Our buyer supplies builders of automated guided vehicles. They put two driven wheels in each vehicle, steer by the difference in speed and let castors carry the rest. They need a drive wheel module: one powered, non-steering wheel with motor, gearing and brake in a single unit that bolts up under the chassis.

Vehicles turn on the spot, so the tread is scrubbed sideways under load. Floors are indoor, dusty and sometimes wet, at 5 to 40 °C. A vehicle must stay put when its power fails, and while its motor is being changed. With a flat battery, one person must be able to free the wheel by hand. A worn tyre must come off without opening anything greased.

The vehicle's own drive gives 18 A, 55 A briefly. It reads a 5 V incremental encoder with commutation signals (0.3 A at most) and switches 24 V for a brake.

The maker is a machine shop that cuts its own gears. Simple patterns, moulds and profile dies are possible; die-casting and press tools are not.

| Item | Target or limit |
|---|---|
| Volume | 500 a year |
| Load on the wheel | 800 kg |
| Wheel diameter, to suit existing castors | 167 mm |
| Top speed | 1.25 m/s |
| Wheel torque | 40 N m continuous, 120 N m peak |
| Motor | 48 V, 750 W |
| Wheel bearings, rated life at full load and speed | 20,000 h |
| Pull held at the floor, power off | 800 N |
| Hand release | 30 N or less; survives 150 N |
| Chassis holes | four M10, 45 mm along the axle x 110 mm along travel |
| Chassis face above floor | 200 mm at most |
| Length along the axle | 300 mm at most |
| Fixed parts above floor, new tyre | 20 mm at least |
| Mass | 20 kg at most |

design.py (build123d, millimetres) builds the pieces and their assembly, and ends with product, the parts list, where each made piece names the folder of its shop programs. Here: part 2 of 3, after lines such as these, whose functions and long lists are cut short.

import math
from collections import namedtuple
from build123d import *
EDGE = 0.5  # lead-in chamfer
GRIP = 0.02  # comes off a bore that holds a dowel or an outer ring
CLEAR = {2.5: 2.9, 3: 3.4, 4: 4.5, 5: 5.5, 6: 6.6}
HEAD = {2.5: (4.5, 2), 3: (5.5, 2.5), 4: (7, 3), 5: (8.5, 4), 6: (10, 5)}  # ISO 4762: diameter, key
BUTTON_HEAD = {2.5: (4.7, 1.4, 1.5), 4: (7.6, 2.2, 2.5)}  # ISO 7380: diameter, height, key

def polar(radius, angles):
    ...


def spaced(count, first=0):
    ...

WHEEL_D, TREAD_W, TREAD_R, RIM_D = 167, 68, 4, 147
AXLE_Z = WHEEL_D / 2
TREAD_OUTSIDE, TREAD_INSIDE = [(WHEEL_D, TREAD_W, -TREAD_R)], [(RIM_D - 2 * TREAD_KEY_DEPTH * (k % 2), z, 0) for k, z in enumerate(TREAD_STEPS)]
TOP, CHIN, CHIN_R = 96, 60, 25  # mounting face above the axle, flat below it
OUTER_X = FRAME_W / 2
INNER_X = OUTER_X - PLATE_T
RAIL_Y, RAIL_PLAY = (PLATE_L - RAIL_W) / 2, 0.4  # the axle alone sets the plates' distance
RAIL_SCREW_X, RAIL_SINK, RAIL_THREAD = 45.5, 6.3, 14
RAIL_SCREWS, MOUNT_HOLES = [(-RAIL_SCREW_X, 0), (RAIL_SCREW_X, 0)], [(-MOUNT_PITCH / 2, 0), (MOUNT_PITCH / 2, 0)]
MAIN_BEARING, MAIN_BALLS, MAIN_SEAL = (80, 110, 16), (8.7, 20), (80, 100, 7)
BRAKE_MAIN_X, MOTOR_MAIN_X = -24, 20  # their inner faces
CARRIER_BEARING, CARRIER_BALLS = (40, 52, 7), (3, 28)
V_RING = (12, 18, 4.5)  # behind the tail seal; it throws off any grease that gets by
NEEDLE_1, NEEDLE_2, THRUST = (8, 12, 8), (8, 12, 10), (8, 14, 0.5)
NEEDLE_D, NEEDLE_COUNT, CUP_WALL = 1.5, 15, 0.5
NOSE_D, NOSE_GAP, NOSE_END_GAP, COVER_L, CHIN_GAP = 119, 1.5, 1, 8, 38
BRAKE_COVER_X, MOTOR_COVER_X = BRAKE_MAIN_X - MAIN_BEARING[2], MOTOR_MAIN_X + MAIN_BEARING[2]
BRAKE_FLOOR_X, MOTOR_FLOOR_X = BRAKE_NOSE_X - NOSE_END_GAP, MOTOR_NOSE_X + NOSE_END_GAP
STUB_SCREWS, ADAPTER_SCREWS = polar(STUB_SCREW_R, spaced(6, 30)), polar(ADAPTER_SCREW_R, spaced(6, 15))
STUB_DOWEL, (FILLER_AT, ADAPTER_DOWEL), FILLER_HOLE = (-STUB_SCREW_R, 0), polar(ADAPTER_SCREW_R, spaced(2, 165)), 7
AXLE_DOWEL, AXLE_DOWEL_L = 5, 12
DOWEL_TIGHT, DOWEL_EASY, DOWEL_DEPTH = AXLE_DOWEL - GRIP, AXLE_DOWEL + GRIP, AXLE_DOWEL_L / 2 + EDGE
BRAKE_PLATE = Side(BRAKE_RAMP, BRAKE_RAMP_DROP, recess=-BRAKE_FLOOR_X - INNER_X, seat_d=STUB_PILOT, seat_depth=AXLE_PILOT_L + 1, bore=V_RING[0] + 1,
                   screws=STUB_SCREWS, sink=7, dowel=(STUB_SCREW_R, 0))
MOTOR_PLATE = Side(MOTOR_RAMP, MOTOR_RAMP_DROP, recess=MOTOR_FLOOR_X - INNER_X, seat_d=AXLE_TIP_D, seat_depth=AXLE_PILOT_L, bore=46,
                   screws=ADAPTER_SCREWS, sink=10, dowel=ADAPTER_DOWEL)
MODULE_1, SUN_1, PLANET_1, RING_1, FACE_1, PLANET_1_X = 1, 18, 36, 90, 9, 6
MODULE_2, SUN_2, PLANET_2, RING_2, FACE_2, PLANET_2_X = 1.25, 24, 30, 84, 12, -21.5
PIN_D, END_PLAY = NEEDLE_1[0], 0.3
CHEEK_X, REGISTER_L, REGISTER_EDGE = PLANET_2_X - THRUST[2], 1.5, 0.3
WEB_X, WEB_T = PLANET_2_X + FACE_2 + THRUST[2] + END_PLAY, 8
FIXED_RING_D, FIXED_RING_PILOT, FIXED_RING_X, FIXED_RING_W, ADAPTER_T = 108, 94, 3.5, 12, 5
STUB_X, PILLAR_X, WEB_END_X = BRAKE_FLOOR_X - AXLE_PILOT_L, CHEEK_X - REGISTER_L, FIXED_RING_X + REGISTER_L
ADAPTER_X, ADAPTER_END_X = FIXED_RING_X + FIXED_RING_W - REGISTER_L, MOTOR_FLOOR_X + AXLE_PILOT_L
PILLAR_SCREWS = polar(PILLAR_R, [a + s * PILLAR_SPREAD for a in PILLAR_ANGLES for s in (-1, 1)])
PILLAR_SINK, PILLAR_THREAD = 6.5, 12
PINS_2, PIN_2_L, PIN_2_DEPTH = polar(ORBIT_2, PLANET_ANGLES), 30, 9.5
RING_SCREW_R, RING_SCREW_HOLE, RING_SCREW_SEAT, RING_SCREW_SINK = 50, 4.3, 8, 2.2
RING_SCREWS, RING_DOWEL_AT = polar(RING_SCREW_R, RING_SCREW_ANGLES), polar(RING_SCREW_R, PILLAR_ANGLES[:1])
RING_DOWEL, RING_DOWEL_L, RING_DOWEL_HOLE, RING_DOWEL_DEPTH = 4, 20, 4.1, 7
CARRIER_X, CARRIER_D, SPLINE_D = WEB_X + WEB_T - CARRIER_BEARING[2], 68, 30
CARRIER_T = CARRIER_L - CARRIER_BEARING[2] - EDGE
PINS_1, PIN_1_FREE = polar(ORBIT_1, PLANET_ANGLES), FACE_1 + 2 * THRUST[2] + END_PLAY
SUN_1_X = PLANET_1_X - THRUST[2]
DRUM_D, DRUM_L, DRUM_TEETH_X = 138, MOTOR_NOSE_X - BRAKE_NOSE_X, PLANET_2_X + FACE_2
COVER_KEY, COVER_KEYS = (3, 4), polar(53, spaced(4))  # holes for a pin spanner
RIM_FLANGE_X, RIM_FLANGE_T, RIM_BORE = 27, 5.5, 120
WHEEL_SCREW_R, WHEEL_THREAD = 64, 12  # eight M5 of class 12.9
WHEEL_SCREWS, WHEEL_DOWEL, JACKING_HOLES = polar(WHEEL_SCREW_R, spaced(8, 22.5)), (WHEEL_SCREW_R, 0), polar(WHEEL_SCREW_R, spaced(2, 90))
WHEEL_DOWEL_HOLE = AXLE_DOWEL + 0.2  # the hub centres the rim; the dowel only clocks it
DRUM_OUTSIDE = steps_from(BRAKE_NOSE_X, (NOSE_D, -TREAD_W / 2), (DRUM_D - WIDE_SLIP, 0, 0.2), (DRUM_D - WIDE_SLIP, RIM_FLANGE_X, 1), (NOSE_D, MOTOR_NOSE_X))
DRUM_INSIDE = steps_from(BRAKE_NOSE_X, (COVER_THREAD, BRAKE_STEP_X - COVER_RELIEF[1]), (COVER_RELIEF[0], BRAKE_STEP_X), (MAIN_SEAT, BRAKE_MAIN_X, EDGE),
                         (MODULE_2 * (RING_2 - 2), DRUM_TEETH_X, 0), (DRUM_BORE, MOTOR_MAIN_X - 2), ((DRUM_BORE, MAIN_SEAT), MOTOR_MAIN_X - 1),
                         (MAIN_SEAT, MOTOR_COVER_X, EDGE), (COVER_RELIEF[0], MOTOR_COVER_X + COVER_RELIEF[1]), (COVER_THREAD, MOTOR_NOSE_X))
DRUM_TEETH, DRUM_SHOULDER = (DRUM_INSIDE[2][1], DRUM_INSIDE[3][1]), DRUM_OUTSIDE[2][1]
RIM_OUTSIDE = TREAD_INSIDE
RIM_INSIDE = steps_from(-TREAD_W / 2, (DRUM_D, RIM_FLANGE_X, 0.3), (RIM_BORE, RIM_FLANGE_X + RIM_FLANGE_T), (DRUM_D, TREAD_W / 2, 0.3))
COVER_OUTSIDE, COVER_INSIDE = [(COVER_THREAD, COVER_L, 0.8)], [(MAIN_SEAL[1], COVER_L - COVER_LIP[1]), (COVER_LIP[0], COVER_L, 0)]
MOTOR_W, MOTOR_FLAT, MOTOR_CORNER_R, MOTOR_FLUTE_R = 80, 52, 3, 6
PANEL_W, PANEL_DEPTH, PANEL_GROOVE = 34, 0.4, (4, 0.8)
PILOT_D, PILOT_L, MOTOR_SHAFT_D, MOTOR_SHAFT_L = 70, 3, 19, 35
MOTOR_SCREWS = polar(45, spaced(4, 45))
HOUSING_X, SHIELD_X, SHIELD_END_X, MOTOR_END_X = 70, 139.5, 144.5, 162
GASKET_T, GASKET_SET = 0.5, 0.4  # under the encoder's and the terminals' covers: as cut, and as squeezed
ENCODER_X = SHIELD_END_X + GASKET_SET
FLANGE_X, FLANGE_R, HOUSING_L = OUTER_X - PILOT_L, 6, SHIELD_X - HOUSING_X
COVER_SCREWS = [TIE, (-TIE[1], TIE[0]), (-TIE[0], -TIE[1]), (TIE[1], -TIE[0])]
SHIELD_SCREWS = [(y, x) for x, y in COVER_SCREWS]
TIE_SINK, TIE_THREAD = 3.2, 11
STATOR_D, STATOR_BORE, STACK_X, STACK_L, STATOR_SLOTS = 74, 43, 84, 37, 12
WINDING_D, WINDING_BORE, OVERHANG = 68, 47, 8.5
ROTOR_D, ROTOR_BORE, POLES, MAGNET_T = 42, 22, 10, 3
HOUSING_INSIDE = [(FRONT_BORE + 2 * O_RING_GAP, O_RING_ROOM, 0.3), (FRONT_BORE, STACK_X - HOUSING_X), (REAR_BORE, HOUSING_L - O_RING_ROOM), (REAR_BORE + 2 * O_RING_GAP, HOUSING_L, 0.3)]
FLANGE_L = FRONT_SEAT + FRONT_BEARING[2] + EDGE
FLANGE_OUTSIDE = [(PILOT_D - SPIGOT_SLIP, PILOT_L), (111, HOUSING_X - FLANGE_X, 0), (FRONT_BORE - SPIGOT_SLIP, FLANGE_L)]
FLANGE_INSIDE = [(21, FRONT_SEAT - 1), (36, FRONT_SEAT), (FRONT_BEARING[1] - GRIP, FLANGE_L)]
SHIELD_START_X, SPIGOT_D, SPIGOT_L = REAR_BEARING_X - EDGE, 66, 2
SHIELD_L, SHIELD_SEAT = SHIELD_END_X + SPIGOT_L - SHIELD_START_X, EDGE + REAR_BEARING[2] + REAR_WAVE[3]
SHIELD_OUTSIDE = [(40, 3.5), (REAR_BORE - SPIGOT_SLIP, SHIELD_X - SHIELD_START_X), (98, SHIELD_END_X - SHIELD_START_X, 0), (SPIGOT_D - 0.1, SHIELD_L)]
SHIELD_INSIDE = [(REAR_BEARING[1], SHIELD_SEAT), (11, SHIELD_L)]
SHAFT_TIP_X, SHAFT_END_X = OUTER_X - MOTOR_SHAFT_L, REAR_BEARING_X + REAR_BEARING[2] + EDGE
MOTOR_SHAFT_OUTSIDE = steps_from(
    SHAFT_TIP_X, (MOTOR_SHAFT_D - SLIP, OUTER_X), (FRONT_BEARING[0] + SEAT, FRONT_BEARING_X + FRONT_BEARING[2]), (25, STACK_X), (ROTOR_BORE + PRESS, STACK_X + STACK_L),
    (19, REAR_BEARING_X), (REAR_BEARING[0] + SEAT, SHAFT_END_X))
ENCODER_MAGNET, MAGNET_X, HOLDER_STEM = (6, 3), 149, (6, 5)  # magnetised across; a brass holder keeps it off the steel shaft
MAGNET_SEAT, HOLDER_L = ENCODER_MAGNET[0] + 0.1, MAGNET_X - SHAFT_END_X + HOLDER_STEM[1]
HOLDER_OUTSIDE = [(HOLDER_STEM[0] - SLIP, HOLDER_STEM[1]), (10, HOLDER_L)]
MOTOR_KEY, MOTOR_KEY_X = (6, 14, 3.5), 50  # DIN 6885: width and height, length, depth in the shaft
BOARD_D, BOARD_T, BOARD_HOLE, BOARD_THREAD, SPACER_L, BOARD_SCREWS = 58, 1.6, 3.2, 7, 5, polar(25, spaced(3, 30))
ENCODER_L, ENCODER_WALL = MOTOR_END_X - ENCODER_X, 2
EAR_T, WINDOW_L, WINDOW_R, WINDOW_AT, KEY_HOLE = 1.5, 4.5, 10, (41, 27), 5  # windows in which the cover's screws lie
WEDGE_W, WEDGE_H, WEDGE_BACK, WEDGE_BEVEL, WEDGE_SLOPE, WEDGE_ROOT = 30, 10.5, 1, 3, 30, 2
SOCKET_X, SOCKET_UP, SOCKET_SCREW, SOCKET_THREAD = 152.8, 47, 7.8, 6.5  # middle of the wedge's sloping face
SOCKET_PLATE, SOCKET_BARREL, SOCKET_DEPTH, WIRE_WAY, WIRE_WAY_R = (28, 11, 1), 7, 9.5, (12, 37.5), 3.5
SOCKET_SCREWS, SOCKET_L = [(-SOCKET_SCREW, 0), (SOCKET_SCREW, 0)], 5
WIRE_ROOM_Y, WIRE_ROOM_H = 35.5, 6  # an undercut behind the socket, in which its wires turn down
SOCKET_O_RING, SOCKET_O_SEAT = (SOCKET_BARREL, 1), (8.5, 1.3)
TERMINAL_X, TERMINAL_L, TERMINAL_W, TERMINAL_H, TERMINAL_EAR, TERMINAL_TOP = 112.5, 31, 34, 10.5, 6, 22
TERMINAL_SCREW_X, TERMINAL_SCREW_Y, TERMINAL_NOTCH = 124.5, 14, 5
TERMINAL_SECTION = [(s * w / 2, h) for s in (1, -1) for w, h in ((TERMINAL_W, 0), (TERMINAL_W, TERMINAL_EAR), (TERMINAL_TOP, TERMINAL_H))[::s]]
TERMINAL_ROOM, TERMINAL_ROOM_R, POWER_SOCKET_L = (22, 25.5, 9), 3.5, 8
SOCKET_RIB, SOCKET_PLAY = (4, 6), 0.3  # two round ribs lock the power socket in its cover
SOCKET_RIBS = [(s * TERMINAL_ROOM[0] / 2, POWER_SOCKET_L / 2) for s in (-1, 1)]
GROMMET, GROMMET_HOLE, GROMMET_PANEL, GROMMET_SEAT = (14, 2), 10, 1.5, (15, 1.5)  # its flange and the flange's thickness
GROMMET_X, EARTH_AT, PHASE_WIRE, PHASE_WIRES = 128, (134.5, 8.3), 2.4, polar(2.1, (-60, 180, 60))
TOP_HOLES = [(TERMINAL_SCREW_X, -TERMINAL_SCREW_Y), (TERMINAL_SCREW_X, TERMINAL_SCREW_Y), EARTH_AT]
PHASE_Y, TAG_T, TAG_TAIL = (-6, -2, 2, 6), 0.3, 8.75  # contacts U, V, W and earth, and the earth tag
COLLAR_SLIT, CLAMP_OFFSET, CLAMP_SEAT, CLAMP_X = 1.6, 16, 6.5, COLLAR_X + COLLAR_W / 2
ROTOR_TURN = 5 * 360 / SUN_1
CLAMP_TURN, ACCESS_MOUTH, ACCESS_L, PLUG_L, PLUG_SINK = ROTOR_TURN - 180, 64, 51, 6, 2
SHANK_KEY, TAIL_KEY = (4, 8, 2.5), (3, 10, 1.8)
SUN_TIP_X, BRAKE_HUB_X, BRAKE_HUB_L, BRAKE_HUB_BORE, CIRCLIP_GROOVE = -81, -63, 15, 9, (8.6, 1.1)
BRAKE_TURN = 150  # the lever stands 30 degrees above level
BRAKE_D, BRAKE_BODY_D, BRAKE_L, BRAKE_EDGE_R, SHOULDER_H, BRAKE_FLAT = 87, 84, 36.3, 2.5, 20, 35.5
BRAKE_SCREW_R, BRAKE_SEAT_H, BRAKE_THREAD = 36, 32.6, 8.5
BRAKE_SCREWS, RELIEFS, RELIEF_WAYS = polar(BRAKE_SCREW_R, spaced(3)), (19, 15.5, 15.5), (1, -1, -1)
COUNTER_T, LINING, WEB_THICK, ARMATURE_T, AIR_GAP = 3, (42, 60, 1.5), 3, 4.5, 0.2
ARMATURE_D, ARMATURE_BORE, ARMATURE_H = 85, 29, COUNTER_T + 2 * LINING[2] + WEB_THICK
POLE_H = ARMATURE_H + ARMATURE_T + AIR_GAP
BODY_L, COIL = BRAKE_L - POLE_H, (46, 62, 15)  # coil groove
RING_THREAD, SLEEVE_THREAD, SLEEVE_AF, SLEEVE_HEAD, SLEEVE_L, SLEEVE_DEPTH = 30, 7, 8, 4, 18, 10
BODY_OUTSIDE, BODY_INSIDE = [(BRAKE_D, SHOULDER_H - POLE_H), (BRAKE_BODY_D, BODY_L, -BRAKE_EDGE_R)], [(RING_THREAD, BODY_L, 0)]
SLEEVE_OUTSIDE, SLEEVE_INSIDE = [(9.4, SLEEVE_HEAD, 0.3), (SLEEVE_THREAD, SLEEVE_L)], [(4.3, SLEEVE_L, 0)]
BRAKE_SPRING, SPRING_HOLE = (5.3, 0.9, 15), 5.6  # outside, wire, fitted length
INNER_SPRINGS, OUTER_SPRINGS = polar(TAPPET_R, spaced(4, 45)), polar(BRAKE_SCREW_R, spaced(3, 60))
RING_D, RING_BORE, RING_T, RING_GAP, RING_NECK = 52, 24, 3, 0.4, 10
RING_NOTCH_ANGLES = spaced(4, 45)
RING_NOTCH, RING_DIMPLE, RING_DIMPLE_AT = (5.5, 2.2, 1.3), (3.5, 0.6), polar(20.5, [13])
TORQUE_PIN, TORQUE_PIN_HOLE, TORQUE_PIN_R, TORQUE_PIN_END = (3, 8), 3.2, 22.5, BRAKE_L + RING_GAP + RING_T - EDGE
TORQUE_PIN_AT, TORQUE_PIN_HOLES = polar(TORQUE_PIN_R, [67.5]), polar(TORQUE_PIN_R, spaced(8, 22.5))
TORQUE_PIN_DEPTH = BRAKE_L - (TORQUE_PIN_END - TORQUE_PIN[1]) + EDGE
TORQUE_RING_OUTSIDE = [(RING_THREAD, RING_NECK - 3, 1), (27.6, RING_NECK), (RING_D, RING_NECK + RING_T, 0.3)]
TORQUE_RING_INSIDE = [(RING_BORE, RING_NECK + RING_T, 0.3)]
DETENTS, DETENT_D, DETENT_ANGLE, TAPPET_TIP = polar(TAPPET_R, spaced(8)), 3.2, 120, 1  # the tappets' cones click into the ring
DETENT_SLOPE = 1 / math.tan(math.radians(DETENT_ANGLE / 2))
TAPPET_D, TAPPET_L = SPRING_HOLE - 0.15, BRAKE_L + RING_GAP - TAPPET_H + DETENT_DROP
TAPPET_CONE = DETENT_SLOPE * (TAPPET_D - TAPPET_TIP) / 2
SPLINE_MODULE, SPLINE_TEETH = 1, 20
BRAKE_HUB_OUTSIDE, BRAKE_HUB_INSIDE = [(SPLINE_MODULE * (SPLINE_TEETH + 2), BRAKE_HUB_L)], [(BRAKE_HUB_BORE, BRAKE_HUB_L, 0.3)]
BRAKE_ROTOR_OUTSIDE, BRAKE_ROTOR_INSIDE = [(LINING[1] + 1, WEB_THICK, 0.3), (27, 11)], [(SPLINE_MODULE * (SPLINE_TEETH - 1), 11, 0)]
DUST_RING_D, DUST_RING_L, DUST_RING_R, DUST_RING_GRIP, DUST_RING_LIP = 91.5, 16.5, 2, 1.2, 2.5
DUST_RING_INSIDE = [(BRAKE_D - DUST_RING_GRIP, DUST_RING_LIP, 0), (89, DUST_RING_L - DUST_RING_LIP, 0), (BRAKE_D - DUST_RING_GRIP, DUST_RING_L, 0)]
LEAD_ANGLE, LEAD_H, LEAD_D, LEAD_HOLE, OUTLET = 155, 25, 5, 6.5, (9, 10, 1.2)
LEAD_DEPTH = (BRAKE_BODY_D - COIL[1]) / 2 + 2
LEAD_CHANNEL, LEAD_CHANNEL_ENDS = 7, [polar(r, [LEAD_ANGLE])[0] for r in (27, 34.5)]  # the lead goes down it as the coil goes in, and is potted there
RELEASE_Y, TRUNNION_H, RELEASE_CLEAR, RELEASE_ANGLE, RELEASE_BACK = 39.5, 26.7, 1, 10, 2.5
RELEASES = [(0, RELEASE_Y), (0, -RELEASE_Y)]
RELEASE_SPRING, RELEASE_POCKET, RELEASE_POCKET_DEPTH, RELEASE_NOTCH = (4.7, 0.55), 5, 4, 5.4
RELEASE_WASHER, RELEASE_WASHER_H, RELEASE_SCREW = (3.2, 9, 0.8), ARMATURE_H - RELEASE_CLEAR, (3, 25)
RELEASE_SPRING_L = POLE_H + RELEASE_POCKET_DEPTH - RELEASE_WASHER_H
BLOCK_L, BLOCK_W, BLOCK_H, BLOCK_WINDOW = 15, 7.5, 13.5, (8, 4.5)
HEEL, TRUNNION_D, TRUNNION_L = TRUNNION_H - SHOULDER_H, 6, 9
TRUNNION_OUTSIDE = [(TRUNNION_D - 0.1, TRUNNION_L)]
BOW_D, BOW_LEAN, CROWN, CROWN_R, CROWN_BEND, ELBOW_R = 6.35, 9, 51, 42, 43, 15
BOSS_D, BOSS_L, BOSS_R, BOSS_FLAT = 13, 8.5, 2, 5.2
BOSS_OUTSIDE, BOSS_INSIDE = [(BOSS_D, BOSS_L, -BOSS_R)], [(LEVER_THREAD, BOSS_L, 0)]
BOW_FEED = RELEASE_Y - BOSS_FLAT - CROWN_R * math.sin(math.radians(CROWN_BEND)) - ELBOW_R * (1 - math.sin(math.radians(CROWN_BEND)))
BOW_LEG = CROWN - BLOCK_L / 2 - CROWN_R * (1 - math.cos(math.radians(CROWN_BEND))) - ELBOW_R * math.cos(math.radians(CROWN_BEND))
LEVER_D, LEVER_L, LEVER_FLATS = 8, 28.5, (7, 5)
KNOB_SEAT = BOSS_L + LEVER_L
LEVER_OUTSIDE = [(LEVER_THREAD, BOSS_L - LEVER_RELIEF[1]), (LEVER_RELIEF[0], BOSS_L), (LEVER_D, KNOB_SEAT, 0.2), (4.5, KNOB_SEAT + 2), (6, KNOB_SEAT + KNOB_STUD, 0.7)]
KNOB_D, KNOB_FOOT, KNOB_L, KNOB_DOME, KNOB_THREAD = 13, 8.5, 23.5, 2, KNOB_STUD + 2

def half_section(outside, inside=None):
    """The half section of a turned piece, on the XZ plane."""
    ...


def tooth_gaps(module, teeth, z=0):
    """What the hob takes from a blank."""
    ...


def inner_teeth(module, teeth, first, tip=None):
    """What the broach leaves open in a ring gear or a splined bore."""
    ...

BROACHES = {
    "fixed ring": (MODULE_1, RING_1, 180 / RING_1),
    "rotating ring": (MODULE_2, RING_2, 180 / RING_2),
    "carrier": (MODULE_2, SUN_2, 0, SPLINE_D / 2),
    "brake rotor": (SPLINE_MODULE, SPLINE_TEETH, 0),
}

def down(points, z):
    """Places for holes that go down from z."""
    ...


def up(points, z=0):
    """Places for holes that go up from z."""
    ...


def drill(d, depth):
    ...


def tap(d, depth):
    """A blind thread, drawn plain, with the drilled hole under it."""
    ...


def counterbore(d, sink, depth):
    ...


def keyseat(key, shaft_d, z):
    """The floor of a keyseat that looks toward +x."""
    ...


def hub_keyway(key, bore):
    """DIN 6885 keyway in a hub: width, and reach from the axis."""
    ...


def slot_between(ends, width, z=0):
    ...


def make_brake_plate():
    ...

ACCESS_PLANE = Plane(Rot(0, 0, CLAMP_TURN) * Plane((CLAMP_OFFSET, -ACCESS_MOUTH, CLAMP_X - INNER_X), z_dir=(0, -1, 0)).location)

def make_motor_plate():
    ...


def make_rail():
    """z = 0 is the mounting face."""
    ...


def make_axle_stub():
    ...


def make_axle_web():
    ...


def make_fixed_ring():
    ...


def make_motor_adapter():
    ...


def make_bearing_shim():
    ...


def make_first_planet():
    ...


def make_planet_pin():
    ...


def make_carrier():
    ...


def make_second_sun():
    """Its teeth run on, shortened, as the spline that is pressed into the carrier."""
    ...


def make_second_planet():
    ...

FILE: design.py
# ---- Wheel
def make_rotating_ring():
    with BuildPart() as ring:
        revolve(half_section(DRUM_OUTSIDE, DRUM_INSIDE))
        extrude(inner_teeth(*BROACHES["rotating ring"]), DRUM_L, mode=Mode.SUBTRACT)
        with down(WHEEL_SCREWS, DRUM_SHOULDER):
            tap(5, WHEEL_THREAD)
        with down([WHEEL_DOWEL], DRUM_SHOULDER):
            drill(DOWEL_TIGHT, DOWEL_DEPTH)
    return ring.part


def make_rim():
    with BuildPart() as rim:
        revolve(half_section(RIM_OUTSIDE, RIM_INSIDE))
        with up(WHEEL_SCREWS):
            drill(CLEAR[5], TREAD_W)
        with up([WHEEL_DOWEL]):
            drill(WHEEL_DOWEL_HOLE, TREAD_W)
        with up(JACKING_HOLES):
            drill(5, TREAD_W)
    return rim.part


def make_hub_cover():
    """z = 0 bears on the bearing's outer ring."""
    with BuildPart() as cover:
        revolve(half_section(COVER_OUTSIDE, COVER_INSIDE))
        with down(COVER_KEYS, COVER_L):
            drill(*COVER_KEY)
    return cover.part


def make_tread():
    with BuildPart() as tread:
        revolve(half_section(TREAD_OUTSIDE, TREAD_INSIDE))
    return tread.part


# ---- Motor
def motor_outline(panels=False):
    with BuildSketch() as outline:
        Rectangle(MOTOR_W, MOTOR_FLAT)
        Rectangle(MOTOR_FLAT, MOTOR_W)
        corners = outline.vertices().group_by(lambda v: round(math.hypot(v.X, v.Y)))
        fillet(corners[0], MOTOR_FLUTE_R)
        fillet([v for v in outline.vertices() if math.hypot(v.X, v.Y) > math.hypot(MOTOR_W, MOTOR_FLAT) / 2 - EDGE], MOTOR_CORNER_R)
        if panels:
            with PolarLocations((MOTOR_W - PANEL_DEPTH) / 2, 2):
                Rectangle(PANEL_DEPTH, PANEL_W + PANEL_GROOVE[0], mode=Mode.SUBTRACT)
            with PolarLocations((MOTOR_W - PANEL_GROOVE[1]) / 2, 2):
                with GridLocations(0, PANEL_W + PANEL_GROOVE[0], 1, 2):
                    Trapezoid(*PANEL_GROOVE, 45, rotation=90, mode=Mode.SUBTRACT)
    return outline.sketch


def flange_outline():
    with BuildSketch() as outline:
        RectangleRounded(MOTOR_W, MOTOR_W, FLANGE_R)
    return outline.sketch


def make_motor_flange():
    with BuildPart() as flange:
        revolve(half_section(FLANGE_OUTSIDE, FLANGE_INSIDE))
        extrude(flange_outline(), FLANGE_L, mode=Mode.INTERSECT)
        with up(MOTOR_SCREWS, PILOT_L):
            drill(CLEAR[6], HOUSING_X - OUTER_X)
        with up(SHIELD_SCREWS, PILOT_L):
            counterbore(3, TIE_SINK, HOUSING_X - OUTER_X)
    return flange.part


def on_housing(x, y):
    """A place on the housing's top face, at station x."""
    return Plane((y, MOTOR_W / 2, x - HOUSING_X), (1, 0, 0), (0, 1, 0))


def make_motor_housing():
    with BuildPart() as housing:
        extrude(motor_outline(panels=True), HOUSING_L)
        revolve(half_section([(2 * MOTOR_W, HOUSING_L, 0)], HOUSING_INSIDE), mode=Mode.INTERSECT)
        with up(SHIELD_SCREWS):
            tap(3, TIE_THREAD)
        with down(SHIELD_SCREWS, HOUSING_L):
            tap(3, TIE_THREAD)
        with down(COVER_SCREWS, HOUSING_L):
            tap(2.5, TIE_THREAD)
        with Locations(on_housing(GROMMET_X, 0)):
            drill(*GROMMET_SEAT)
            drill(GROMMET_HOLE, MOTOR_W / 4)
        with Locations(*[on_housing(*at) for at in TOP_HOLES]):
            drill(2.5, MOTOR_W / 4)
    return housing.part


def make_rear_shield():
    with BuildPart() as shield:
        revolve(half_section(SHIELD_OUTSIDE, SHIELD_INSIDE))
        extrude(motor_outline(), SHIELD_L, mode=Mode.INTERSECT)
        with down(SHIELD_SCREWS, SHIELD_L - SPIGOT_L):
            counterbore(3, TIE_SINK, SHIELD_END_X - SHIELD_X)
        with down(COVER_SCREWS, SHIELD_L - SPIGOT_L):
            drill(CLEAR[2.5], SHIELD_END_X - SHIELD_X)
        with down(BOARD_SCREWS, SHIELD_L):
            tap(3, BOARD_THREAD)
    return shield.part


SOCKET_PLANE = Plane((0, SOCKET_UP, SOCKET_X - ENCODER_X), (1, 0, 0), (0, math.cos(math.radians(WEDGE_SLOPE)), -math.sin(math.radians(WEDGE_SLOPE))))


def encoder_outline():
    """The motor's section with the socket's wedge on top."""
    with BuildSketch() as outline:
        add(motor_outline())
        with Locations((0, MOTOR_W / 2)):
            Rectangle(WEDGE_W, WEDGE_H, align=(Align.CENTER, Align.MIN))
        chamfer(outline.vertices().group_by(Axis.Y)[-1], WEDGE_BEVEL)
        fillet([v for v in outline.vertices() if abs(abs(v.X) - WEDGE_W / 2) + abs(v.Y - MOTOR_W / 2) < EDGE], WEDGE_ROOT)  # the cutter's corner
    return outline.sketch


def make_encoder_cover():
    with BuildPart() as cover:
        extrude(encoder_outline(), ENCODER_L)
        with Locations((0, MOTOR_W / 2, 0)):
            Box(MOTOR_W, 2 * WEDGE_H, WEDGE_BACK, align=(Align.CENTER, Align.MIN, Align.MIN), mode=Mode.SUBTRACT)
        with Locations(SOCKET_PLANE):
            Box(MOTOR_W / 2, 2 * WEDGE_H, WEDGE_H, align=(Align.CENTER, Align.CENTER, Align.MIN), mode=Mode.SUBTRACT)
            drill(*SOCKET_O_SEAT)
            drill(SOCKET_BARREL, SOCKET_DEPTH)
            with Locations(*SOCKET_SCREWS):
                tap(2.5, SOCKET_THREAD)
        with Locations(Location((0, MOTOR_W / 2 + WEDGE_H, ENCODER_L), (45, 0, 0))):
            Box(WEDGE_W, WEDGE_BEVEL * math.sqrt(2), WEDGE_BEVEL * math.sqrt(2), mode=Mode.SUBTRACT)
        with BuildSketch():
            Circle(SPIGOT_D / 2)
            RectangleRounded(WIRE_WAY[0], WIRE_WAY[1], WIRE_WAY_R, align=(Align.CENTER, Align.MIN))
        extrude(amount=ENCODER_L - ENCODER_WALL, mode=Mode.SUBTRACT)
        extrude(slot_between([(0, 0), (0, WIRE_ROOM_Y)], WIRE_WAY[0], ENCODER_L - ENCODER_WALL), -WIRE_ROOM_H, mode=Mode.SUBTRACT)
        with down(COVER_SCREWS, ENCODER_L):
            drill(KEY_HOLE, ENCODER_L - EAR_T)
            drill(CLEAR[2.5], ENCODER_L)
        with BuildSketch(Plane.XY.offset(EAR_T)):
            with PolarLocations(0, 4):
                with Locations(WINDOW_AT):
                    Circle(WINDOW_R)
        extrude(amount=WINDOW_L, mode=Mode.SUBTRACT)
    return cover.part


def make_terminal_cover():
    """z = 0 lies on the gasket, and y runs from its open end toward the rear."""
    with BuildPart() as cover:
        with BuildSketch(Plane.XZ):
            Polygon(*TERMINAL_SECTION, align=None)
        extrude(amount=-TERMINAL_L)
        with BuildSketch():
            RectangleRounded(TERMINAL_ROOM[0], 2 * TERMINAL_ROOM[1], TERMINAL_ROOM_R)
        extrude(amount=TERMINAL_ROOM[2], mode=Mode.SUBTRACT)
        with up(SOCKET_RIBS):
            drill(*SOCKET_RIB)
        with BuildSketch(Plane.XY.offset(TERMINAL_EAR)):
            with Locations(*[(s * TERMINAL_W / 2, TERMINAL_SCREW_X - TERMINAL_X) for s in (-1, 1)]):
                SlotCenterToCenter(TERMINAL_W - 2 * TERMINAL_SCREW_Y, TERMINAL_NOTCH)
        extrude(amount=TERMINAL_H, mode=Mode.SUBTRACT)
        with up([(s * TERMINAL_SCREW_Y, TERMINAL_SCREW_X - TERMINAL_X) for s in (-1, 1)]):
            drill(CLEAR[2.5], TERMINAL_EAR)
    return cover.part


def encoder_gasket_outline():
    with BuildSketch() as outline:
        add(motor_outline())
        Circle(SPIGOT_D / 2, mode=Mode.SUBTRACT)
        with Locations(*COVER_SCREWS):
            Circle(CLEAR[2.5] / 2, mode=Mode.SUBTRACT)
    return outline.sketch


def make_encoder_gasket():
    with BuildPart() as gasket:
        extrude(encoder_gasket_outline(), GASKET_T)
    return gasket.part


def terminal_gasket_outline():
    """It lies under the cover's walls and under the socket; the origin is the cover's middle."""
    with BuildSketch() as outline:
        Rectangle(TERMINAL_W, TERMINAL_L)
        with Locations((0, POWER_SOCKET_L - TERMINAL_L / 2)):
            RectangleRounded(TERMINAL_ROOM[0], TERMINAL_ROOM[1] - POWER_SOCKET_L, TERMINAL_ROOM_R, align=(Align.CENTER, Align.MIN), mode=Mode.SUBTRACT)
        with Locations(*[(s * TERMINAL_SCREW_Y, TERMINAL_SCREW_X - TERMINAL_X - TERMINAL_L / 2) for s in (-1, 1)]):
            Circle(CLEAR[2.5] / 2, mode=Mode.SUBTRACT)
    return outline.sketch


def make_terminal_gasket():
    with BuildPart() as gasket:
        extrude(terminal_gasket_outline(), GASKET_T)
    return gasket.part


def make_motor_shaft():
    with BuildPart() as shaft:
        revolve(half_section(MOTOR_SHAFT_OUTSIDE))
        extrude(keyseat(MOTOR_KEY, MOTOR_SHAFT_D, MOTOR_KEY_X - SHAFT_TIP_X), MOTOR_KEY[0], mode=Mode.SUBTRACT)
        with down([(0, 0)], SHAFT_END_X - SHAFT_TIP_X):
            drill(HOLDER_STEM[0], HOLDER_STEM[1] + EDGE)
    return shaft.part


def make_magnet_holder():
    with BuildPart() as holder:
        revolve(half_section(HOLDER_OUTSIDE))
        with down([(0, 0)], HOLDER_L):
            drill(MAGNET_SEAT, ENCODER_MAGNET[1])
    return holder.part


def make_encoder_board():
    with BuildPart() as board:
        with BuildSketch():
            Circle(BOARD_D / 2)
        extrude(amount=BOARD_T)
        with up(BOARD_SCREWS):
            drill(BOARD_HOLE, BOARD_T)
    return board.part


# ---- Brake. In its pieces +x points to the lever
def counter_outline():
    with BuildSketch() as outline:
        Circle(BRAKE_D / 2)
        Circle(ARMATURE_BORE / 2, mode=Mode.SUBTRACT)
        with Locations(*BRAKE_SCREWS):
            Circle(CLEAR[4] / 2, mode=Mode.SUBTRACT)
    return outline.sketch


def make_counter_plate():
    with BuildPart() as plate:
        extrude(counter_outline(), COUNTER_T)
    return plate.part


def armature_outline():
    with BuildSketch() as outline:
        Circle(ARMATURE_D / 2)
        Circle(ARMATURE_BORE / 2, mode=Mode.SUBTRACT)
        with PolarLocations(ARMATURE_D / 2, len(BRAKE_SCREWS)):  # it slides on the sleeve bolts
            SlotCenterToCenter(ARMATURE_D - 2 * BRAKE_SCREW_R, SLEEVE_THREAD + 0.3, mode=Mode.SUBTRACT)
        with Locations(*[(0, 2 * y) for _, y in RELEASES]):
            SlotCenterToCenter(2 * RELEASE_Y, RELEASE_NOTCH, rotation=90, mode=Mode.SUBTRACT)
    return outline.sketch


def make_armature():
    with BuildPart() as armature:
        extrude(armature_outline(), ARMATURE_T)
    return armature.part


def make_brake_hub():
    with BuildPart() as hub:
        revolve(half_section(BRAKE_HUB_OUTSIDE, BRAKE_HUB_INSIDE))
        extrude(tooth_gaps(SPLINE_MODULE, SPLINE_TEETH), BRAKE_HUB_L, mode=Mode.SUBTRACT)
        width, reach = hub_keyway(TAIL_KEY, BRAKE_HUB_BORE)
        Box(reach, width, BRAKE_HUB_L, align=(Align.MIN, Align.CENTER, Align.MIN), mode=Mode.SUBTRACT)
    return hub.part


def make_brake_rotor():
    with BuildPart() as rotor:
        revolve(half_section(BRAKE_ROTOR_OUTSIDE, BRAKE_ROTOR_INSIDE))
        extrude(inner_teeth(*BROACHES["brake rotor"]), BRAKE_ROTOR_INSIDE[0][1], mode=Mode.SUBTRACT)
    return rotor.part


def screw_reliefs():
    """The recesses in which the brake's three screw heads lie."""
    with BuildSketch() as reliefs:
        for (x, y), width, way in zip(BRAKE_SCREWS, RELIEFS, RELIEF_WAYS):
            with Locations((x + way * BRAKE_SCREW_R / 2, y)):
                SlotCenterToCenter(BRAKE_SCREW_R, width)
    return reliefs.sketch


LEAD_PLANE = Plane((*polar(BRAKE_BODY_D / 2, [LEAD_ANGLE])[0], LEAD_H - POLE_H), (0, 0, 1), (*polar(1, [LEAD_ANGLE])[0], 0))


def make_magnet_body():
    """z = 0 is the pole face."""
    with BuildPart() as body:
        revolve(half_section(BODY_OUTSIDE, BODY_INSIDE))
        with BuildSketch():
            Circle(COIL[1] / 2)
            Circle(COIL[0] / 2, mode=Mode.SUBTRACT)
        extrude(amount=COIL[2], mode=Mode.SUBTRACT)
        extrude(slot_between(LEAD_CHANNEL_ENDS, LEAD_CHANNEL), COIL[2], mode=Mode.SUBTRACT)
        with BuildSketch(Plane.XY.offset(SHOULDER_H - POLE_H)):  # flats for the yoke
            with Locations(*[(0, s * (BRAKE_FLAT + BRAKE_D / 2)) for s in (-1, 1)]):
                Rectangle(BRAKE_D, BRAKE_D)
        extrude(amount=BODY_L, mode=Mode.SUBTRACT)
        extrude(screw_reliefs().moved(Pos(0, 0, BRAKE_SEAT_H - POLE_H)), BODY_L, mode=Mode.SUBTRACT)
        with up(BRAKE_SCREWS):
            tap(SLEEVE_THREAD, SLEEVE_DEPTH)
            drill(CLEAR[4], BODY_L)
        with up(INNER_SPRINGS):
            drill(SPRING_HOLE, BODY_L)
        with up(OUTER_SPRINGS):
            drill(SPRING_HOLE, BRAKE_SPRING[2] - AIR_GAP)
        with up(RELEASES):
            drill(RELEASE_POCKET, RELEASE_POCKET_DEPTH)
            drill(CLEAR[3], BODY_L)
        with down(TORQUE_PIN_AT, BODY_L):
            drill(TORQUE_PIN[0] - GRIP, TORQUE_PIN_DEPTH)
        with Locations(LEAD_PLANE):
            drill(LEAD_HOLE, LEAD_DEPTH)
    return body.part

def make_sleeve_bolt():
    with BuildPart() as bolt:
        revolve(half_section(SLEEVE_OUTSIDE, SLEEVE_INSIDE))
        with BuildSketch():
            RegularPolygon(SLEEVE_AF / 2, 6, major_radius=False)
        extrude(amount=SLEEVE_L, mode=Mode.INTERSECT)
    return bolt.part


def make_tappet():
    with BuildPart() as tappet:
        with BuildSketch(Plane.XZ):
            Polygon((0, 0), (TAPPET_D / 2, 0), (TAPPET_D / 2, TAPPET_L - TAPPET_CONE), (TAPPET_TIP / 2, TAPPET_L), (0, TAPPET_L), align=None)
        revolve()
    return tappet.part


def make_torque_ring():
    with BuildPart() as ring:
        revolve(half_section(TORQUE_RING_OUTSIDE, TORQUE_RING_INSIDE))
        with BuildSketch(Plane.XY.offset(RING_NECK)):  # notches for a hook spanner
            with PolarLocations(RING_D / 2, len(RING_NOTCH_ANGLES), RING_NOTCH_ANGLES[0]):
                RectangleRounded(2 * RING_NOTCH[1], RING_NOTCH[0], RING_NOTCH[2])
        extrude(amount=RING_T, mode=Mode.SUBTRACT)
        with down(RING_DIMPLE_AT, RING_NECK + RING_T):
            drill(*RING_DIMPLE)
        with down(TORQUE_PIN_HOLES, RING_NECK + RING_T):
            drill(TORQUE_PIN_HOLE, RING_T)
        with Locations(*[(x, y, RING_NECK) for x, y in DETENTS]):
            Cone(DETENT_D / 2, 0, DETENT_SLOPE * DETENT_D / 2, align=(Align.CENTER, Align.CENTER, Align.MIN), mode=Mode.SUBTRACT)
    return ring.part


def make_dust_ring():
    """The rubber ring that closes the air gap. Its two lips are drawn smaller than what they grip; between them it clears the moving parts."""
    with BuildPart() as ring:
        revolve(half_section([(DUST_RING_D, DUST_RING_L, 0)], DUST_RING_INSIDE))
        fillet(ring.edges().group_by(Axis.Z)[-1].sort_by(SortBy.RADIUS)[-1], DUST_RING_R)
    return ring.part


def tube(bore, outside, length):
    with BuildPart() as part:
        with BuildSketch():
            Circle(outside / 2)
            Circle(bore / 2, mode=Mode.SUBTRACT)
        extrude(amount=length)
    return part.part


def make_brake_spring():
    return tube(BRAKE_SPRING[0] - 2 * BRAKE_SPRING[1], BRAKE_SPRING[0], BRAKE_SPRING[2])


def make_release_spring():
    return tube(RELEASE_SPRING[0] - 2 * RELEASE_SPRING[1], RELEASE_SPRING[0], RELEASE_SPRING_L)


def block_outline():
    """A yoke block seen along its trunnion: the heel at -y, and the face toward +x square to the bow."""
    with BuildSketch() as outline:
        with Locations((0, -HEEL)):
            Rectangle(2 * BLOCK_L, BLOCK_H, align=(Align.CENTER, Align.MIN))
        with Locations((-BLOCK_L / 2, 0)):
            Rectangle(BLOCK_L, 2 * BLOCK_H, align=(Align.MAX, Align.CENTER), mode=Mode.SUBTRACT)
        with Locations(Rot(0, 0, -BOW_LEAN) * Pos(BLOCK_L / 2, 0)):
            Rectangle(BLOCK_L, 2 * BLOCK_H, align=(Align.MIN, Align.CENTER), mode=Mode.SUBTRACT)
    return outline.sketch


def make_yoke_block():
    with BuildPart() as block:
        extrude(block_outline(), BLOCK_W / 2, both=True)
        with BuildSketch(Plane.XZ):
            Rectangle(*BLOCK_WINDOW)
        extrude(amount=BLOCK_H, both=True, mode=Mode.SUBTRACT)
        with down([(0, 0)], BLOCK_W / 2):
            drill(TRUNNION_D, BLOCK_W)
    return block.part


def make_yoke_bow():
    """Half of the bow, from the boss down to a block; the origin lies between the trunnions."""
    with BuildPart() as bow:
        with BuildLine() as path:
            start = Line((CROWN, BOSS_FLAT), (CROWN, BOSS_FLAT + BOW_FEED))
            crown = JernArc(start @ 1, start % 1, CROWN_R, CROWN_BEND)
            elbow = JernArc(crown @ 1, crown % 1, ELBOW_R, 90 - CROWN_BEND)
            Line(elbow @ 1, elbow @ 1 - (BOW_LEG, 0))
        with BuildSketch(Plane(start @ 0, z_dir=start % 0)):
            Circle(BOW_D / 2)
        sweep(path=path.line)
    return bow.part


def make_yoke_boss():
    with BuildPart() as boss:
        revolve(half_section(BOSS_OUTSIDE, BOSS_INSIDE))
        with Locations(*[(0, s * (BOSS_FLAT + BOSS_D / 2), 0) for s in (-1, 1)]):  # flats for the bows
            Box(BOSS_D, BOSS_D, BOSS_L, align=(Align.CENTER, Align.CENTER, Align.MIN), mode=Mode.SUBTRACT)
    return boss.part


def make_trunnion():
    with BuildPart() as trunnion:
        revolve(half_section(TRUNNION_OUTSIDE))
        with Locations(Plane((TRUNNION_D / 2, 0, BLOCK_W / 2), z_dir=(1, 0, 0))):
            drill(3, TRUNNION_D)
    return trunnion.part


def make_lever():
    with BuildPart() as lever:
        revolve(half_section(LEVER_OUTSIDE))
        with Locations(*[(s * (LEVER_FLATS[0] + LEVER_D) / 2, 0, KNOB_SEAT) for s in (-1, 1)]):  # spanner flats
            Box(LEVER_D, LEVER_D, LEVER_FLATS[1], align=(Align.CENTER, Align.CENTER, Align.MAX), mode=Mode.SUBTRACT)
    return lever.part


# ---- Bought parts
def make_cap_screw(d, length):
    head, key = HEAD[d]
    with BuildPart() as screw:
        Cylinder(head / 2, d, align=(Align.CENTER, Align.CENTER, Align.MIN))
        Cylinder(d / 2, length, align=(Align.CENTER, Align.CENTER, Align.MAX))
        chamfer(screw.edges().group_by(Axis.Z)[-1], 0.08 * d)
        chamfer(screw.edges().group_by(Axis.Z)[0], min(0.12 * d, 0.6))
        with BuildSketch(Plane.XY.offset(d)):
            RegularPolygon(key / 2, 6, major_radius=False)
        extrude(amount=-0.55 * d, mode=Mode.SUBTRACT)
    return screw.part


def make_release_screw():
    (d, length), across, head = RELEASE_SCREW, 5.5, 2
    with BuildPart() as screw:
        Cylinder(d / 2, length, align=(Align.CENTER, Align.CENTER, Align.MAX))
        chamfer(screw.edges().group_by(Axis.Z)[0], 0.12 * d)
        with BuildSketch():
            RegularPolygon(across / 2, 6, major_radius=False)
        extrude(amount=head)
    return screw.part


def make_button_screw(d, length):
    head, height, key = BUTTON_HEAD[d]
    with BuildPart() as screw:
        with BuildSketch(Plane.XZ):
            Polygon((0, -length), (0.38 * d, -length), (d / 2, 0.12 * d - length), (d / 2, 0), (head / 2, 0), (head / 2, 0.15 * height), (0.455 * head, 0.4 * height),
                    (0.2 * head, height), (0, height), align=None)
        revolve()
        with BuildSketch(Plane.XY.offset(height)):
            RegularPolygon(key / 2, 6, major_radius=False)
        extrude(amount=-0.7 * height, mode=Mode.SUBTRACT)
    return screw.part


def make_plug():
    with BuildPart() as plug:
        Cylinder(3, PLUG_L, align=(Align.CENTER, Align.CENTER, Align.MAX))
        chamfer(plug.edges().group_by(Axis.Z)[0], 0.6)
        with BuildSketch():
            RegularPolygon(1.5, 6, major_radius=False)
        extrude(amount=-2.3, mode=Mode.SUBTRACT)
    return plug.part


def make_dowel(d, length):
    with BuildPart() as dowel:
        revolve(half_section([(d, length)]))
    return dowel.part


def make_key(key):
    with BuildPart() as part:
        with BuildSketch():
            SlotOverall(key[1], key[0])
        extrude(amount=key[0])
    return part.part


def make_circlip():
    inner, back, lug, lug_w, gap, eye = CIRCLIP_GROOVE[0] / 2, 1.7, 3.3, 2.6, 2.2, 1.2
    across = (gap + lug_w) / 2
    with BuildPart() as ring:
        with BuildSketch() as flat:
            with Locations((0, 0.2 * back)):
                Circle(inner + 0.8 * back)
            with Locations((-across, -0.6 * inner), (across, -0.6 * inner)):
                Rectangle(lug_w, inner + lug, align=(Align.CENTER, Align.MAX))
            Circle(inner + lug, mode=Mode.INTERSECT)
            Circle(inner, mode=Mode.SUBTRACT)
            Rectangle(gap, inner + 2 * lug, align=(Align.CENTER, Align.MAX), mode=Mode.SUBTRACT)
            fillet(flat.vertices(), 0.15 * back)
            with Locations(*[(x, -math.sqrt((inner + lug - eye) ** 2 - across**2)) for x in (-across, across)]):
                Circle(eye / 2, mode=Mode.SUBTRACT)
        extrude(amount=1)
    return ring.part


def make_bearing_ring(size, outer):
    """A ring of a shielded ball bearing; the row of balls and the shields are drawn as part of the outer one"""
    bore, outside, width = size
    parting, middle, ball = bore + 0.32 * (outside - bore), (bore + outside) / 4, 0.14 * (outside - bore)
    with BuildPart() as ring:
        revolve(half_section([(outside, width, 0.3)], [(parting + 0.2, width, 0)]) if outer else half_section([(parting, width, 0)], [(bore, width, 0.3)]))
        with Locations((0, 0, width / 2)):
            Torus(middle, ball if outer else ball + 0.03, mode=Mode.ADD if outer else Mode.SUBTRACT)
    return ring.part


def make_thin_ring(size, row, outer):
    """A ring of a thin-section ball bearing, with its raceway."""
    bore, outside, width = size
    middle, ball = (bore + outside) / 2, row[0]
    low, high = (middle + 0.6 * ball, outside) if outer else (bore, middle - 0.6 * ball)
    with BuildPart() as ring:
        with BuildSketch(Plane.XZ) as section:
            with Locations(((low + high) / 4, width / 2)):
                Rectangle((high - low) / 2, width)
            chamfer(section.vertices(), 0.04 * width)
            with Locations((middle / 2, width / 2)):
                Circle(0.52 * ball, mode=Mode.SUBTRACT)
        revolve()
    return ring.part


def make_thin_balls(size, row):
    (bore, outside, width), (ball, count) = size, row
    radius = (bore + outside) / 4
    with BuildPart() as balls:
        with BuildSketch(Plane.XZ):  # the cage
            with Locations((radius, width / 2 + 0.2 * ball)):
                Rectangle(0.35 * ball, 0.8 * ball)
        revolve()
        with Locations((0, 0, width / 2)):
            with PolarLocations(radius, count):
                Sphere(ball / 2)
    return balls.part


def make_needle_cup(size):
    bore, outside, width = size
    with BuildPart() as cup:
        Cylinder(outside / 2, width)
        fillet(cup.edges().filter_by(GeomType.CIRCLE), 0.8 * CUP_WALL)
        Cylinder(outside / 2 - CUP_WALL, width - 2 * CUP_WALL, mode=Mode.SUBTRACT)
        Cylinder(bore / 2 + 0.2 * NEEDLE_D, width, mode=Mode.SUBTRACT)  # the lips keep the cage in
    return cup.part


def make_needles(size):
    bore, _, width = size
    middle, room = (bore + NEEDLE_D) / 2, width - 2 * CUP_WALL
    with BuildPart() as needles:
        Cylinder(middle + 0.25 * NEEDLE_D, room - 0.2)  # the cage
        Cylinder(middle - 0.2 * NEEDLE_D, room, mode=Mode.SUBTRACT)
        with PolarLocations(middle, NEEDLE_COUNT):
            Cylinder(NEEDLE_D / 2 - 0.01, room - 1.2)
    return needles.part


def make_lip_seal(size):
    """z = 0 is the air side."""
    r, h, w = size[0] / 2, (size[1] - size[0]) / 2, size[2]
    ring = [(0.93, 0), (1, 0.1), (1, 0.9), (0.93, 1), (0.76, 1), (0.72, 0.95), (0.72, 0.28)]
    lip = [(0.3, 0.28), (0.25, 0.42), (0.3, 0.56), (0.3, 0.76), (0.36, 0.8), (0.36, 0.88), (0.3, 0.95), (0.23, 0.95), (0, 0.72), (0.2, 0.28), (0.22, 0)]
    with BuildPart() as seal:
        with BuildSketch(Plane.XZ):
            Polygon(*[(r + a * h, b * w) for a, b in ring], *[(r + a * w, b * w) for a, b in lip], align=None)
            with Locations((r + 0.34 * w, 0.66 * w)):
                Circle(0.07 * w)  # the garter spring
        revolve()
    return seal.part


def make_o_ring(size):
    with BuildPart() as ring:
        Torus((size[0] + size[1]) / 2, size[1] / 2)
    return ring.part


def make_v_ring():
    """z = 0 is the face that its lip runs on. Lip and bore are drawn a little into what they press on."""
    r, h, w = V_RING[0] / 2 - 0.3, (V_RING[1] - V_RING[0]) / 2, V_RING[2]
    section = [(0, 0.25), (1, -0.05), (1.06, 0.04), (0.4, 0.33), (1, 0.38), (0.67, 1), (0, 1)]
    with BuildPart() as ring:
        with BuildSketch(Plane.XZ):
            Polygon(*[(r + a * h, b * w) for a, b in section], align=None)
        revolve()
    return ring.part


def make_grommet():
    """The closed kind, pierced for each wire. z = 0 is the outer face of the wall that it grips."""
    outside, flange = GROMMET
    with BuildPart() as grommet:
        with Locations((0, 0, flange / 2), (0, 0, -GROMMET_PANEL - flange / 2)):
            Cylinder(outside / 2, flange)
        fillet(grommet.edges().filter_by(GeomType.CIRCLE), 0.4 * flange)
        Cylinder(GROMMET_HOLE / 2, GROMMET_PANEL, align=(Align.CENTER, Align.CENTER, Align.MAX))
        with Locations(*[(-y, x) for x, y in PHASE_WIRES]):
            Hole(PHASE_WIRE / 2)
    return grommet.part


def make_wave_washer(size):
    bore, outside, thickness, height = size
    wave = (height - thickness) / 2
    rims = [Edge.make_spline([(*polar(d / 2, [a])[0], wave + wave * math.cos(math.radians(3 * a))) for a in spaced(36)], periodic=True) for d in (bore, outside)]
    with BuildPart() as washer:
        extrude(Face.make_surface_from_curves(*rims), amount=thickness, dir=(0, 0, 1))
    return washer.part


def stator_slots():
    with BuildSketch() as slots:
        with PolarLocations((WINDING_D + WINDING_BORE) / 4, STATOR_SLOTS):
            Trapezoid(11, (WINDING_D - WINDING_BORE) / 2 - 1.5, 76, rotation=90)
    return slots.sketch


def make_stator_stack():
    with BuildPart() as stack:
        add(tube(STATOR_BORE, STATOR_D, STACK_L))
        extrude(stator_slots(), STACK_L, mode=Mode.SUBTRACT)
        with PolarLocations(STATOR_BORE / 2, STATOR_SLOTS):
            Box(6, 2, STACK_L, align=(Align.CENTER, Align.CENTER, Align.MIN), mode=Mode.SUBTRACT)
    return stack.part


def make_stator_winding():
    with BuildPart() as winding:
        with Locations((0, 0, -OVERHANG), (0, 0, STACK_L)):
            add(tube(WINDING_BORE, WINDING_D, OVERHANG))
        fillet([*winding.edges().group_by(Axis.Z)[0], *winding.edges().group_by(Axis.Z)[-1]], 2)
        extrude(stator_slots(), STACK_L)
    return winding.part


def make_magnet_rotor():
    with BuildPart() as rotor:
        add(tube(ROTOR_BORE, ROTOR_D, STACK_L))
        with PolarLocations(ROTOR_D / 2, POLES):  # gaps between the magnets
            Box(2 * MAGNET_T, 1.5, STACK_L, align=(Align.CENTER, Align.CENTER, Align.MIN), mode=Mode.SUBTRACT)
    return rotor.part


def make_encoder_magnet():
    with BuildPart() as magnet:
        revolve(half_section([(*ENCODER_MAGNET, 0.2)]))
    return magnet.part


def make_encoder_socket():
    with BuildPart() as socket:
        with BuildSketch() as plate:
            Rectangle(*SOCKET_PLATE[:2])
            chamfer(plate.vertices().group_by(Axis.Y)[0], 2)
            with Locations(*SOCKET_SCREWS):
                Circle(CLEAR[2.5] / 2, mode=Mode.SUBTRACT)
        extrude(amount=SOCKET_PLATE[2])
        Cylinder(SOCKET_BARREL / 2 - 0.05, SOCKET_L, align=(Align.CENTER, Align.CENTER, Align.MAX))
        with BuildSketch(Plane.XY.offset(SOCKET_PLATE[2])):  # the keyed mouth
            Circle(3)
            with Locations((0, 3)):
                Rectangle(1, 1, mode=Mode.SUBTRACT)
        extrude(amount=-4.5, mode=Mode.SUBTRACT)
    return socket.part


def make_power_socket():
    width, _, height = TERMINAL_ROOM
    with BuildPart() as socket:
        Box(width - SOCKET_PLAY, POWER_SOCKET_L, height - SOCKET_PLAY / 2, align=(Align.CENTER, Align.MIN, Align.MIN))
        with Locations(*SOCKET_RIBS):
            Cylinder((SOCKET_RIB[0] - SOCKET_PLAY) / 2, SOCKET_RIB[1] - SOCKET_PLAY / 2, align=(Align.CENTER, Align.CENTER, Align.MIN))
        with BuildSketch(Plane.XZ) as mouth:  # keyed by one cut corner
            with Locations((0, height / 2)):
                Rectangle(width - 3, height - 2.5)
            chamfer(mouth.vertices().group_by(Axis.Y)[-1].sort_by(Axis.X)[0], 2)
            with Locations(*[(y, height / 2) for y in PHASE_Y]):
                Circle(1.25, mode=Mode.SUBTRACT)
        extrude(amount=2 - POWER_SOCKET_L, mode=Mode.SUBTRACT)
    return socket.part


def make_earth_tag():
    with BuildPart() as tag:
        with BuildSketch():
            Circle(2.4)
            SlotCenterPoint((TAG_TAIL / 2, 0), (TAG_TAIL, 0), 2.5)
            Circle(1.35, mode=Mode.SUBTRACT)
            with Locations((TAG_TAIL, 0)):
                Circle(0.6, mode=Mode.SUBTRACT)
        extrude(amount=TAG_T)
    return tag.part


def make_knob():
    with BuildPart() as knob:
        with BuildSketch(Plane.XZ) as section:
            with BuildLine():
                Polyline((0, KNOB_L), (0, 0), (KNOB_FOOT / 2, 0), (KNOB_D / 2 + 0.1, KNOB_L - KNOB_DOME))
                TangentArc((0, KNOB_L), (KNOB_D / 2 + 0.1, KNOB_L - KNOB_DOME), tangent=(1, 0))
            make_face()
            fillet(section.vertices().sort_by(Axis.X)[-1], 1.5)
        revolve()
        with up([(0, 0)]):
            drill(6, KNOB_THREAD)
    return knob.part


def make_lead_outlet():
    with BuildPart() as outlet:
        with BuildSketch():
            RectangleRounded(*OUTLET[:2], 1)
        extrude(amount=OUTLET[2])
        Cylinder(LEAD_HOLE / 2 - 0.05, 6, align=(Align.CENTER, Align.CENTER, Align.MAX))
        Hole(LEAD_D / 2)
    return outlet.part


# ---- Places
def toward_motor(x, at=(0, 0), turn=0):
    """On the axle, or beside it, with the piece's z toward the motor."""
    return Plane((x, 0, AXLE_Z), (0, 1, 0), (1, 0, 0)).location * Pos(*at) * Rot(0, 0, turn)


def toward_brake(x, at=(0, 0)):
    """The same place, with the piece's z toward the brake."""
    return toward_motor(x, at) * Rot(0, 180, 0)


def on_brake(h, at=(0, 0)):
    return toward_brake(-OUTER_X - h) * Rot(0, 0, BRAKE_TURN) * Pos(*at)


def on_rotor(x):
    return toward_motor(x, turn=ROTOR_TURN)


def on_shaft(x, key, shaft_d):
    """A key in its seat."""
    return on_rotor(x) * Plane((shaft_d / 2 - key[2], 0, 0), (0, 0, 1), (1, 0, 0)).location


def on_motor(x, y=0, height=0):
    """On top of the motor, with the piece's y toward the rear."""
    return Location((x, y, AXLE_Z + MOTOR_W / 2 + height), (0, 0, -90))


FLIP = Rot(180, 0, 0)
BOW_PLACE = on_brake(TRUNNION_H) * Rot(0, BOW_LEAN, 0)
LEVER_PLACE = BOW_PLACE * Pos(CROWN, 0, 0) * Rot(0, 90 - BOW_LEAN, 0)
SOCKET_PLACE = toward_motor(ENCODER_X) * SOCKET_PLANE.location
CLAMP_PLACE = toward_motor(CLAMP_X, turn=CLAMP_TURN)
BOARD_X = SHIELD_END_X + SPIGOT_L + SPACER_L + BOARD_T
OUTLET_PLACE = on_brake(POLE_H) * LEAD_PLANE.location

if __name__ == "__main__":
    rail, first_planet, second_planet, planet_pin = make_rail(), make_first_planet(), make_second_planet(), make_planet_pin()
    sleeve_bolt, tappet, brake_spring, release_spring = make_sleeve_bolt(), make_tappet(), make_brake_spring(), make_release_spring()
    yoke_block, yoke_bow, trunnion = make_yoke_block(), make_yoke_bow(), make_trunnion()
    main_outer, main_inner, main_balls = make_thin_ring(MAIN_BEARING, MAIN_BALLS, True), make_thin_ring(MAIN_BEARING, MAIN_BALLS, False), make_thin_balls(MAIN_BEARING, MAIN_BALLS)
    first_cup, first_needles, second_cup, second_needles = make_needle_cup(NEEDLE_1), make_needles(NEEDLE_1), make_needle_cup(NEEDLE_2), make_needles(NEEDLE_2)
    main_seal, thrust_washer, lining, release_washer = make_lip_seal(MAIN_SEAL), tube(*THRUST), tube(*LINING), tube(*RELEASE_WASHER)
    dowel, second_pin, hub_cover, plug = make_dowel(AXLE_DOWEL, AXLE_DOWEL_L), make_dowel(PIN_D, PIN_2_L), make_hub_cover(), make_plug()
    spacer, release_screw = tube(BOARD_HOLE, 6, SPACER_L), make_release_screw()
    SCREWS = {
        "Frame screw": (6, 16), "Pillar screw": (6, 25), "Wheel screw": (5, 16), "Motor screw": (6, 20), "Clamp screw": (4, 16),
        "Flange screw": (3, 16), "Shield screw": (3, 12), "Cover screw": (2.5, 16), "Terminal screw": (2.5, 10), "Earth screw": (2.5, 4),
        "Brake screw": (4, 40),
    }
    BUTTON_SCREWS = {"Ring screw": (4, 20), "Socket screw": (2.5, 6)}
    screw = {name: make_cap_screw(*size) for name, size in SCREWS.items()} | {name: make_button_screw(*size) for name, size in BUTTON_SCREWS.items()}
    mains, covers = (toward_brake(BRAKE_MAIN_X), toward_motor(MOTOR_MAIN_X)), (toward_brake(BRAKE_COVER_X), toward_motor(MOTOR_COVER_X))
    gasket_sink = (GASKET_T - GASKET_SET) / 2
    rails = [Location((0, s * RAIL_Y, AXLE_Z + TOP), (0, 0, 90 - 90 * s)) for s in (-1, 1)]
    assembly = Compound(children=[
        toward_brake(-INNER_X) * make_brake_plate(),  # Brake plate-1
        toward_motor(INNER_X) * make_motor_plate(),  # Motor plate-1
        *[place * rail for place in rails],  # Rail
        *[toward_brake(BRAKE_PLATE.sink - OUTER_X, at) * screw["Frame screw"] for at in STUB_SCREWS],  # Frame screw
        *[toward_motor(OUTER_X - MOTOR_PLATE.sink, at) * screw["Frame screw"] for at in ADAPTER_SCREWS],  # Frame screw
        *[place * Pos(*at, -RAIL_SINK) * screw["Frame screw"] for place in rails for at in RAIL_SCREWS],  # Frame screw
        toward_motor(INNER_X) * ACCESS_PLANE.location * Pos(0, 0, -PLUG_SINK) * plug,  # Access plug-1
        toward_motor(STUB_X) * make_axle_stub(),  # Axle stub-1
        toward_motor(PILLAR_X) * make_axle_web(),  # Axle web-1
        toward_motor(FIXED_RING_X) * make_fixed_ring(),  # Fixed ring-1
        toward_motor(ADAPTER_X) * make_motor_adapter(),  # Motor adapter-1
        toward_motor(ADAPTER_END_X - EDGE, FILLER_AT) * plug,  # Grease plug-1
        toward_brake(MOTOR_MAIN_X) * make_bearing_shim(),  # Bearing shim-1
        *[toward_motor(x - AXLE_DOWEL_L / 2, at) * dowel for x, at in ((BRAKE_FLOOR_X, STUB_DOWEL), (ADAPTER_END_X, ADAPTER_DOWEL), (RIM_FLANGE_X, WHEEL_DOWEL))],  # Dowel
        toward_motor(WEB_END_X - RING_DOWEL_DEPTH + EDGE, *RING_DOWEL_AT) * make_dowel(RING_DOWEL, RING_DOWEL_L),  # Ring dowel-1
        *[toward_motor(WEB_X + WEB_T - PILLAR_SINK, at) * screw["Pillar screw"] for at in PILLAR_SCREWS],  # Pillar screw
        *[toward_motor(ADAPTER_X + ADAPTER_T - RING_SCREW_SINK, at) * screw["Ring screw"] for at in RING_SCREWS],  # Ring screw
        *[toward_motor(WEB_X + WEB_T - PIN_2_L, at) * second_pin for at in PINS_2],  # Second pin
        *[toward_motor(PLANET_2_X, at, 180 / PLANET_2) * second_planet for at in PINS_2],  # Second planet
        *[toward_motor(PLANET_2_X + FACE_2 / 2, at) * second_cup for at in PINS_2],  # Second needle cup
        *[toward_motor(PLANET_2_X + FACE_2 / 2, at) * second_needles for at in PINS_2],  # Second needles
        *[toward_motor(x, at) * thrust_washer for x in (CHEEK_X, WEB_X - THRUST[2]) for at in PINS_2],  # Thrust washer
        toward_motor(PLANET_2_X) * make_second_sun(),  # Second sun-1
        toward_motor(CARRIER_X) * make_carrier(),  # Carrier-1
        toward_motor(CARRIER_X) * make_thin_ring(CARRIER_BEARING, CARRIER_BALLS, True),  # Carrier bearing outer ring-1
        toward_motor(CARRIER_X) * make_thin_ring(CARRIER_BEARING, CARRIER_BALLS, False),  # Carrier bearing inner ring-1
        toward_motor(CARRIER_X) * make_thin_balls(CARRIER_BEARING, CARRIER_BALLS),  # Carrier bearing balls-1
        *[toward_motor(SUN_1_X - CARRIER_T, at) * planet_pin for at in PINS_1],  # Planet pin
        *[toward_motor(PLANET_1_X, at, 180 / PLANET_1) * first_planet for at in PINS_1],  # First planet
        *[toward_motor(PLANET_1_X + FACE_1 / 2, at) * first_cup for at in PINS_1],  # First needle cup
        *[toward_motor(PLANET_1_X + FACE_1 / 2, at) * first_needles for at in PINS_1],  # First needles
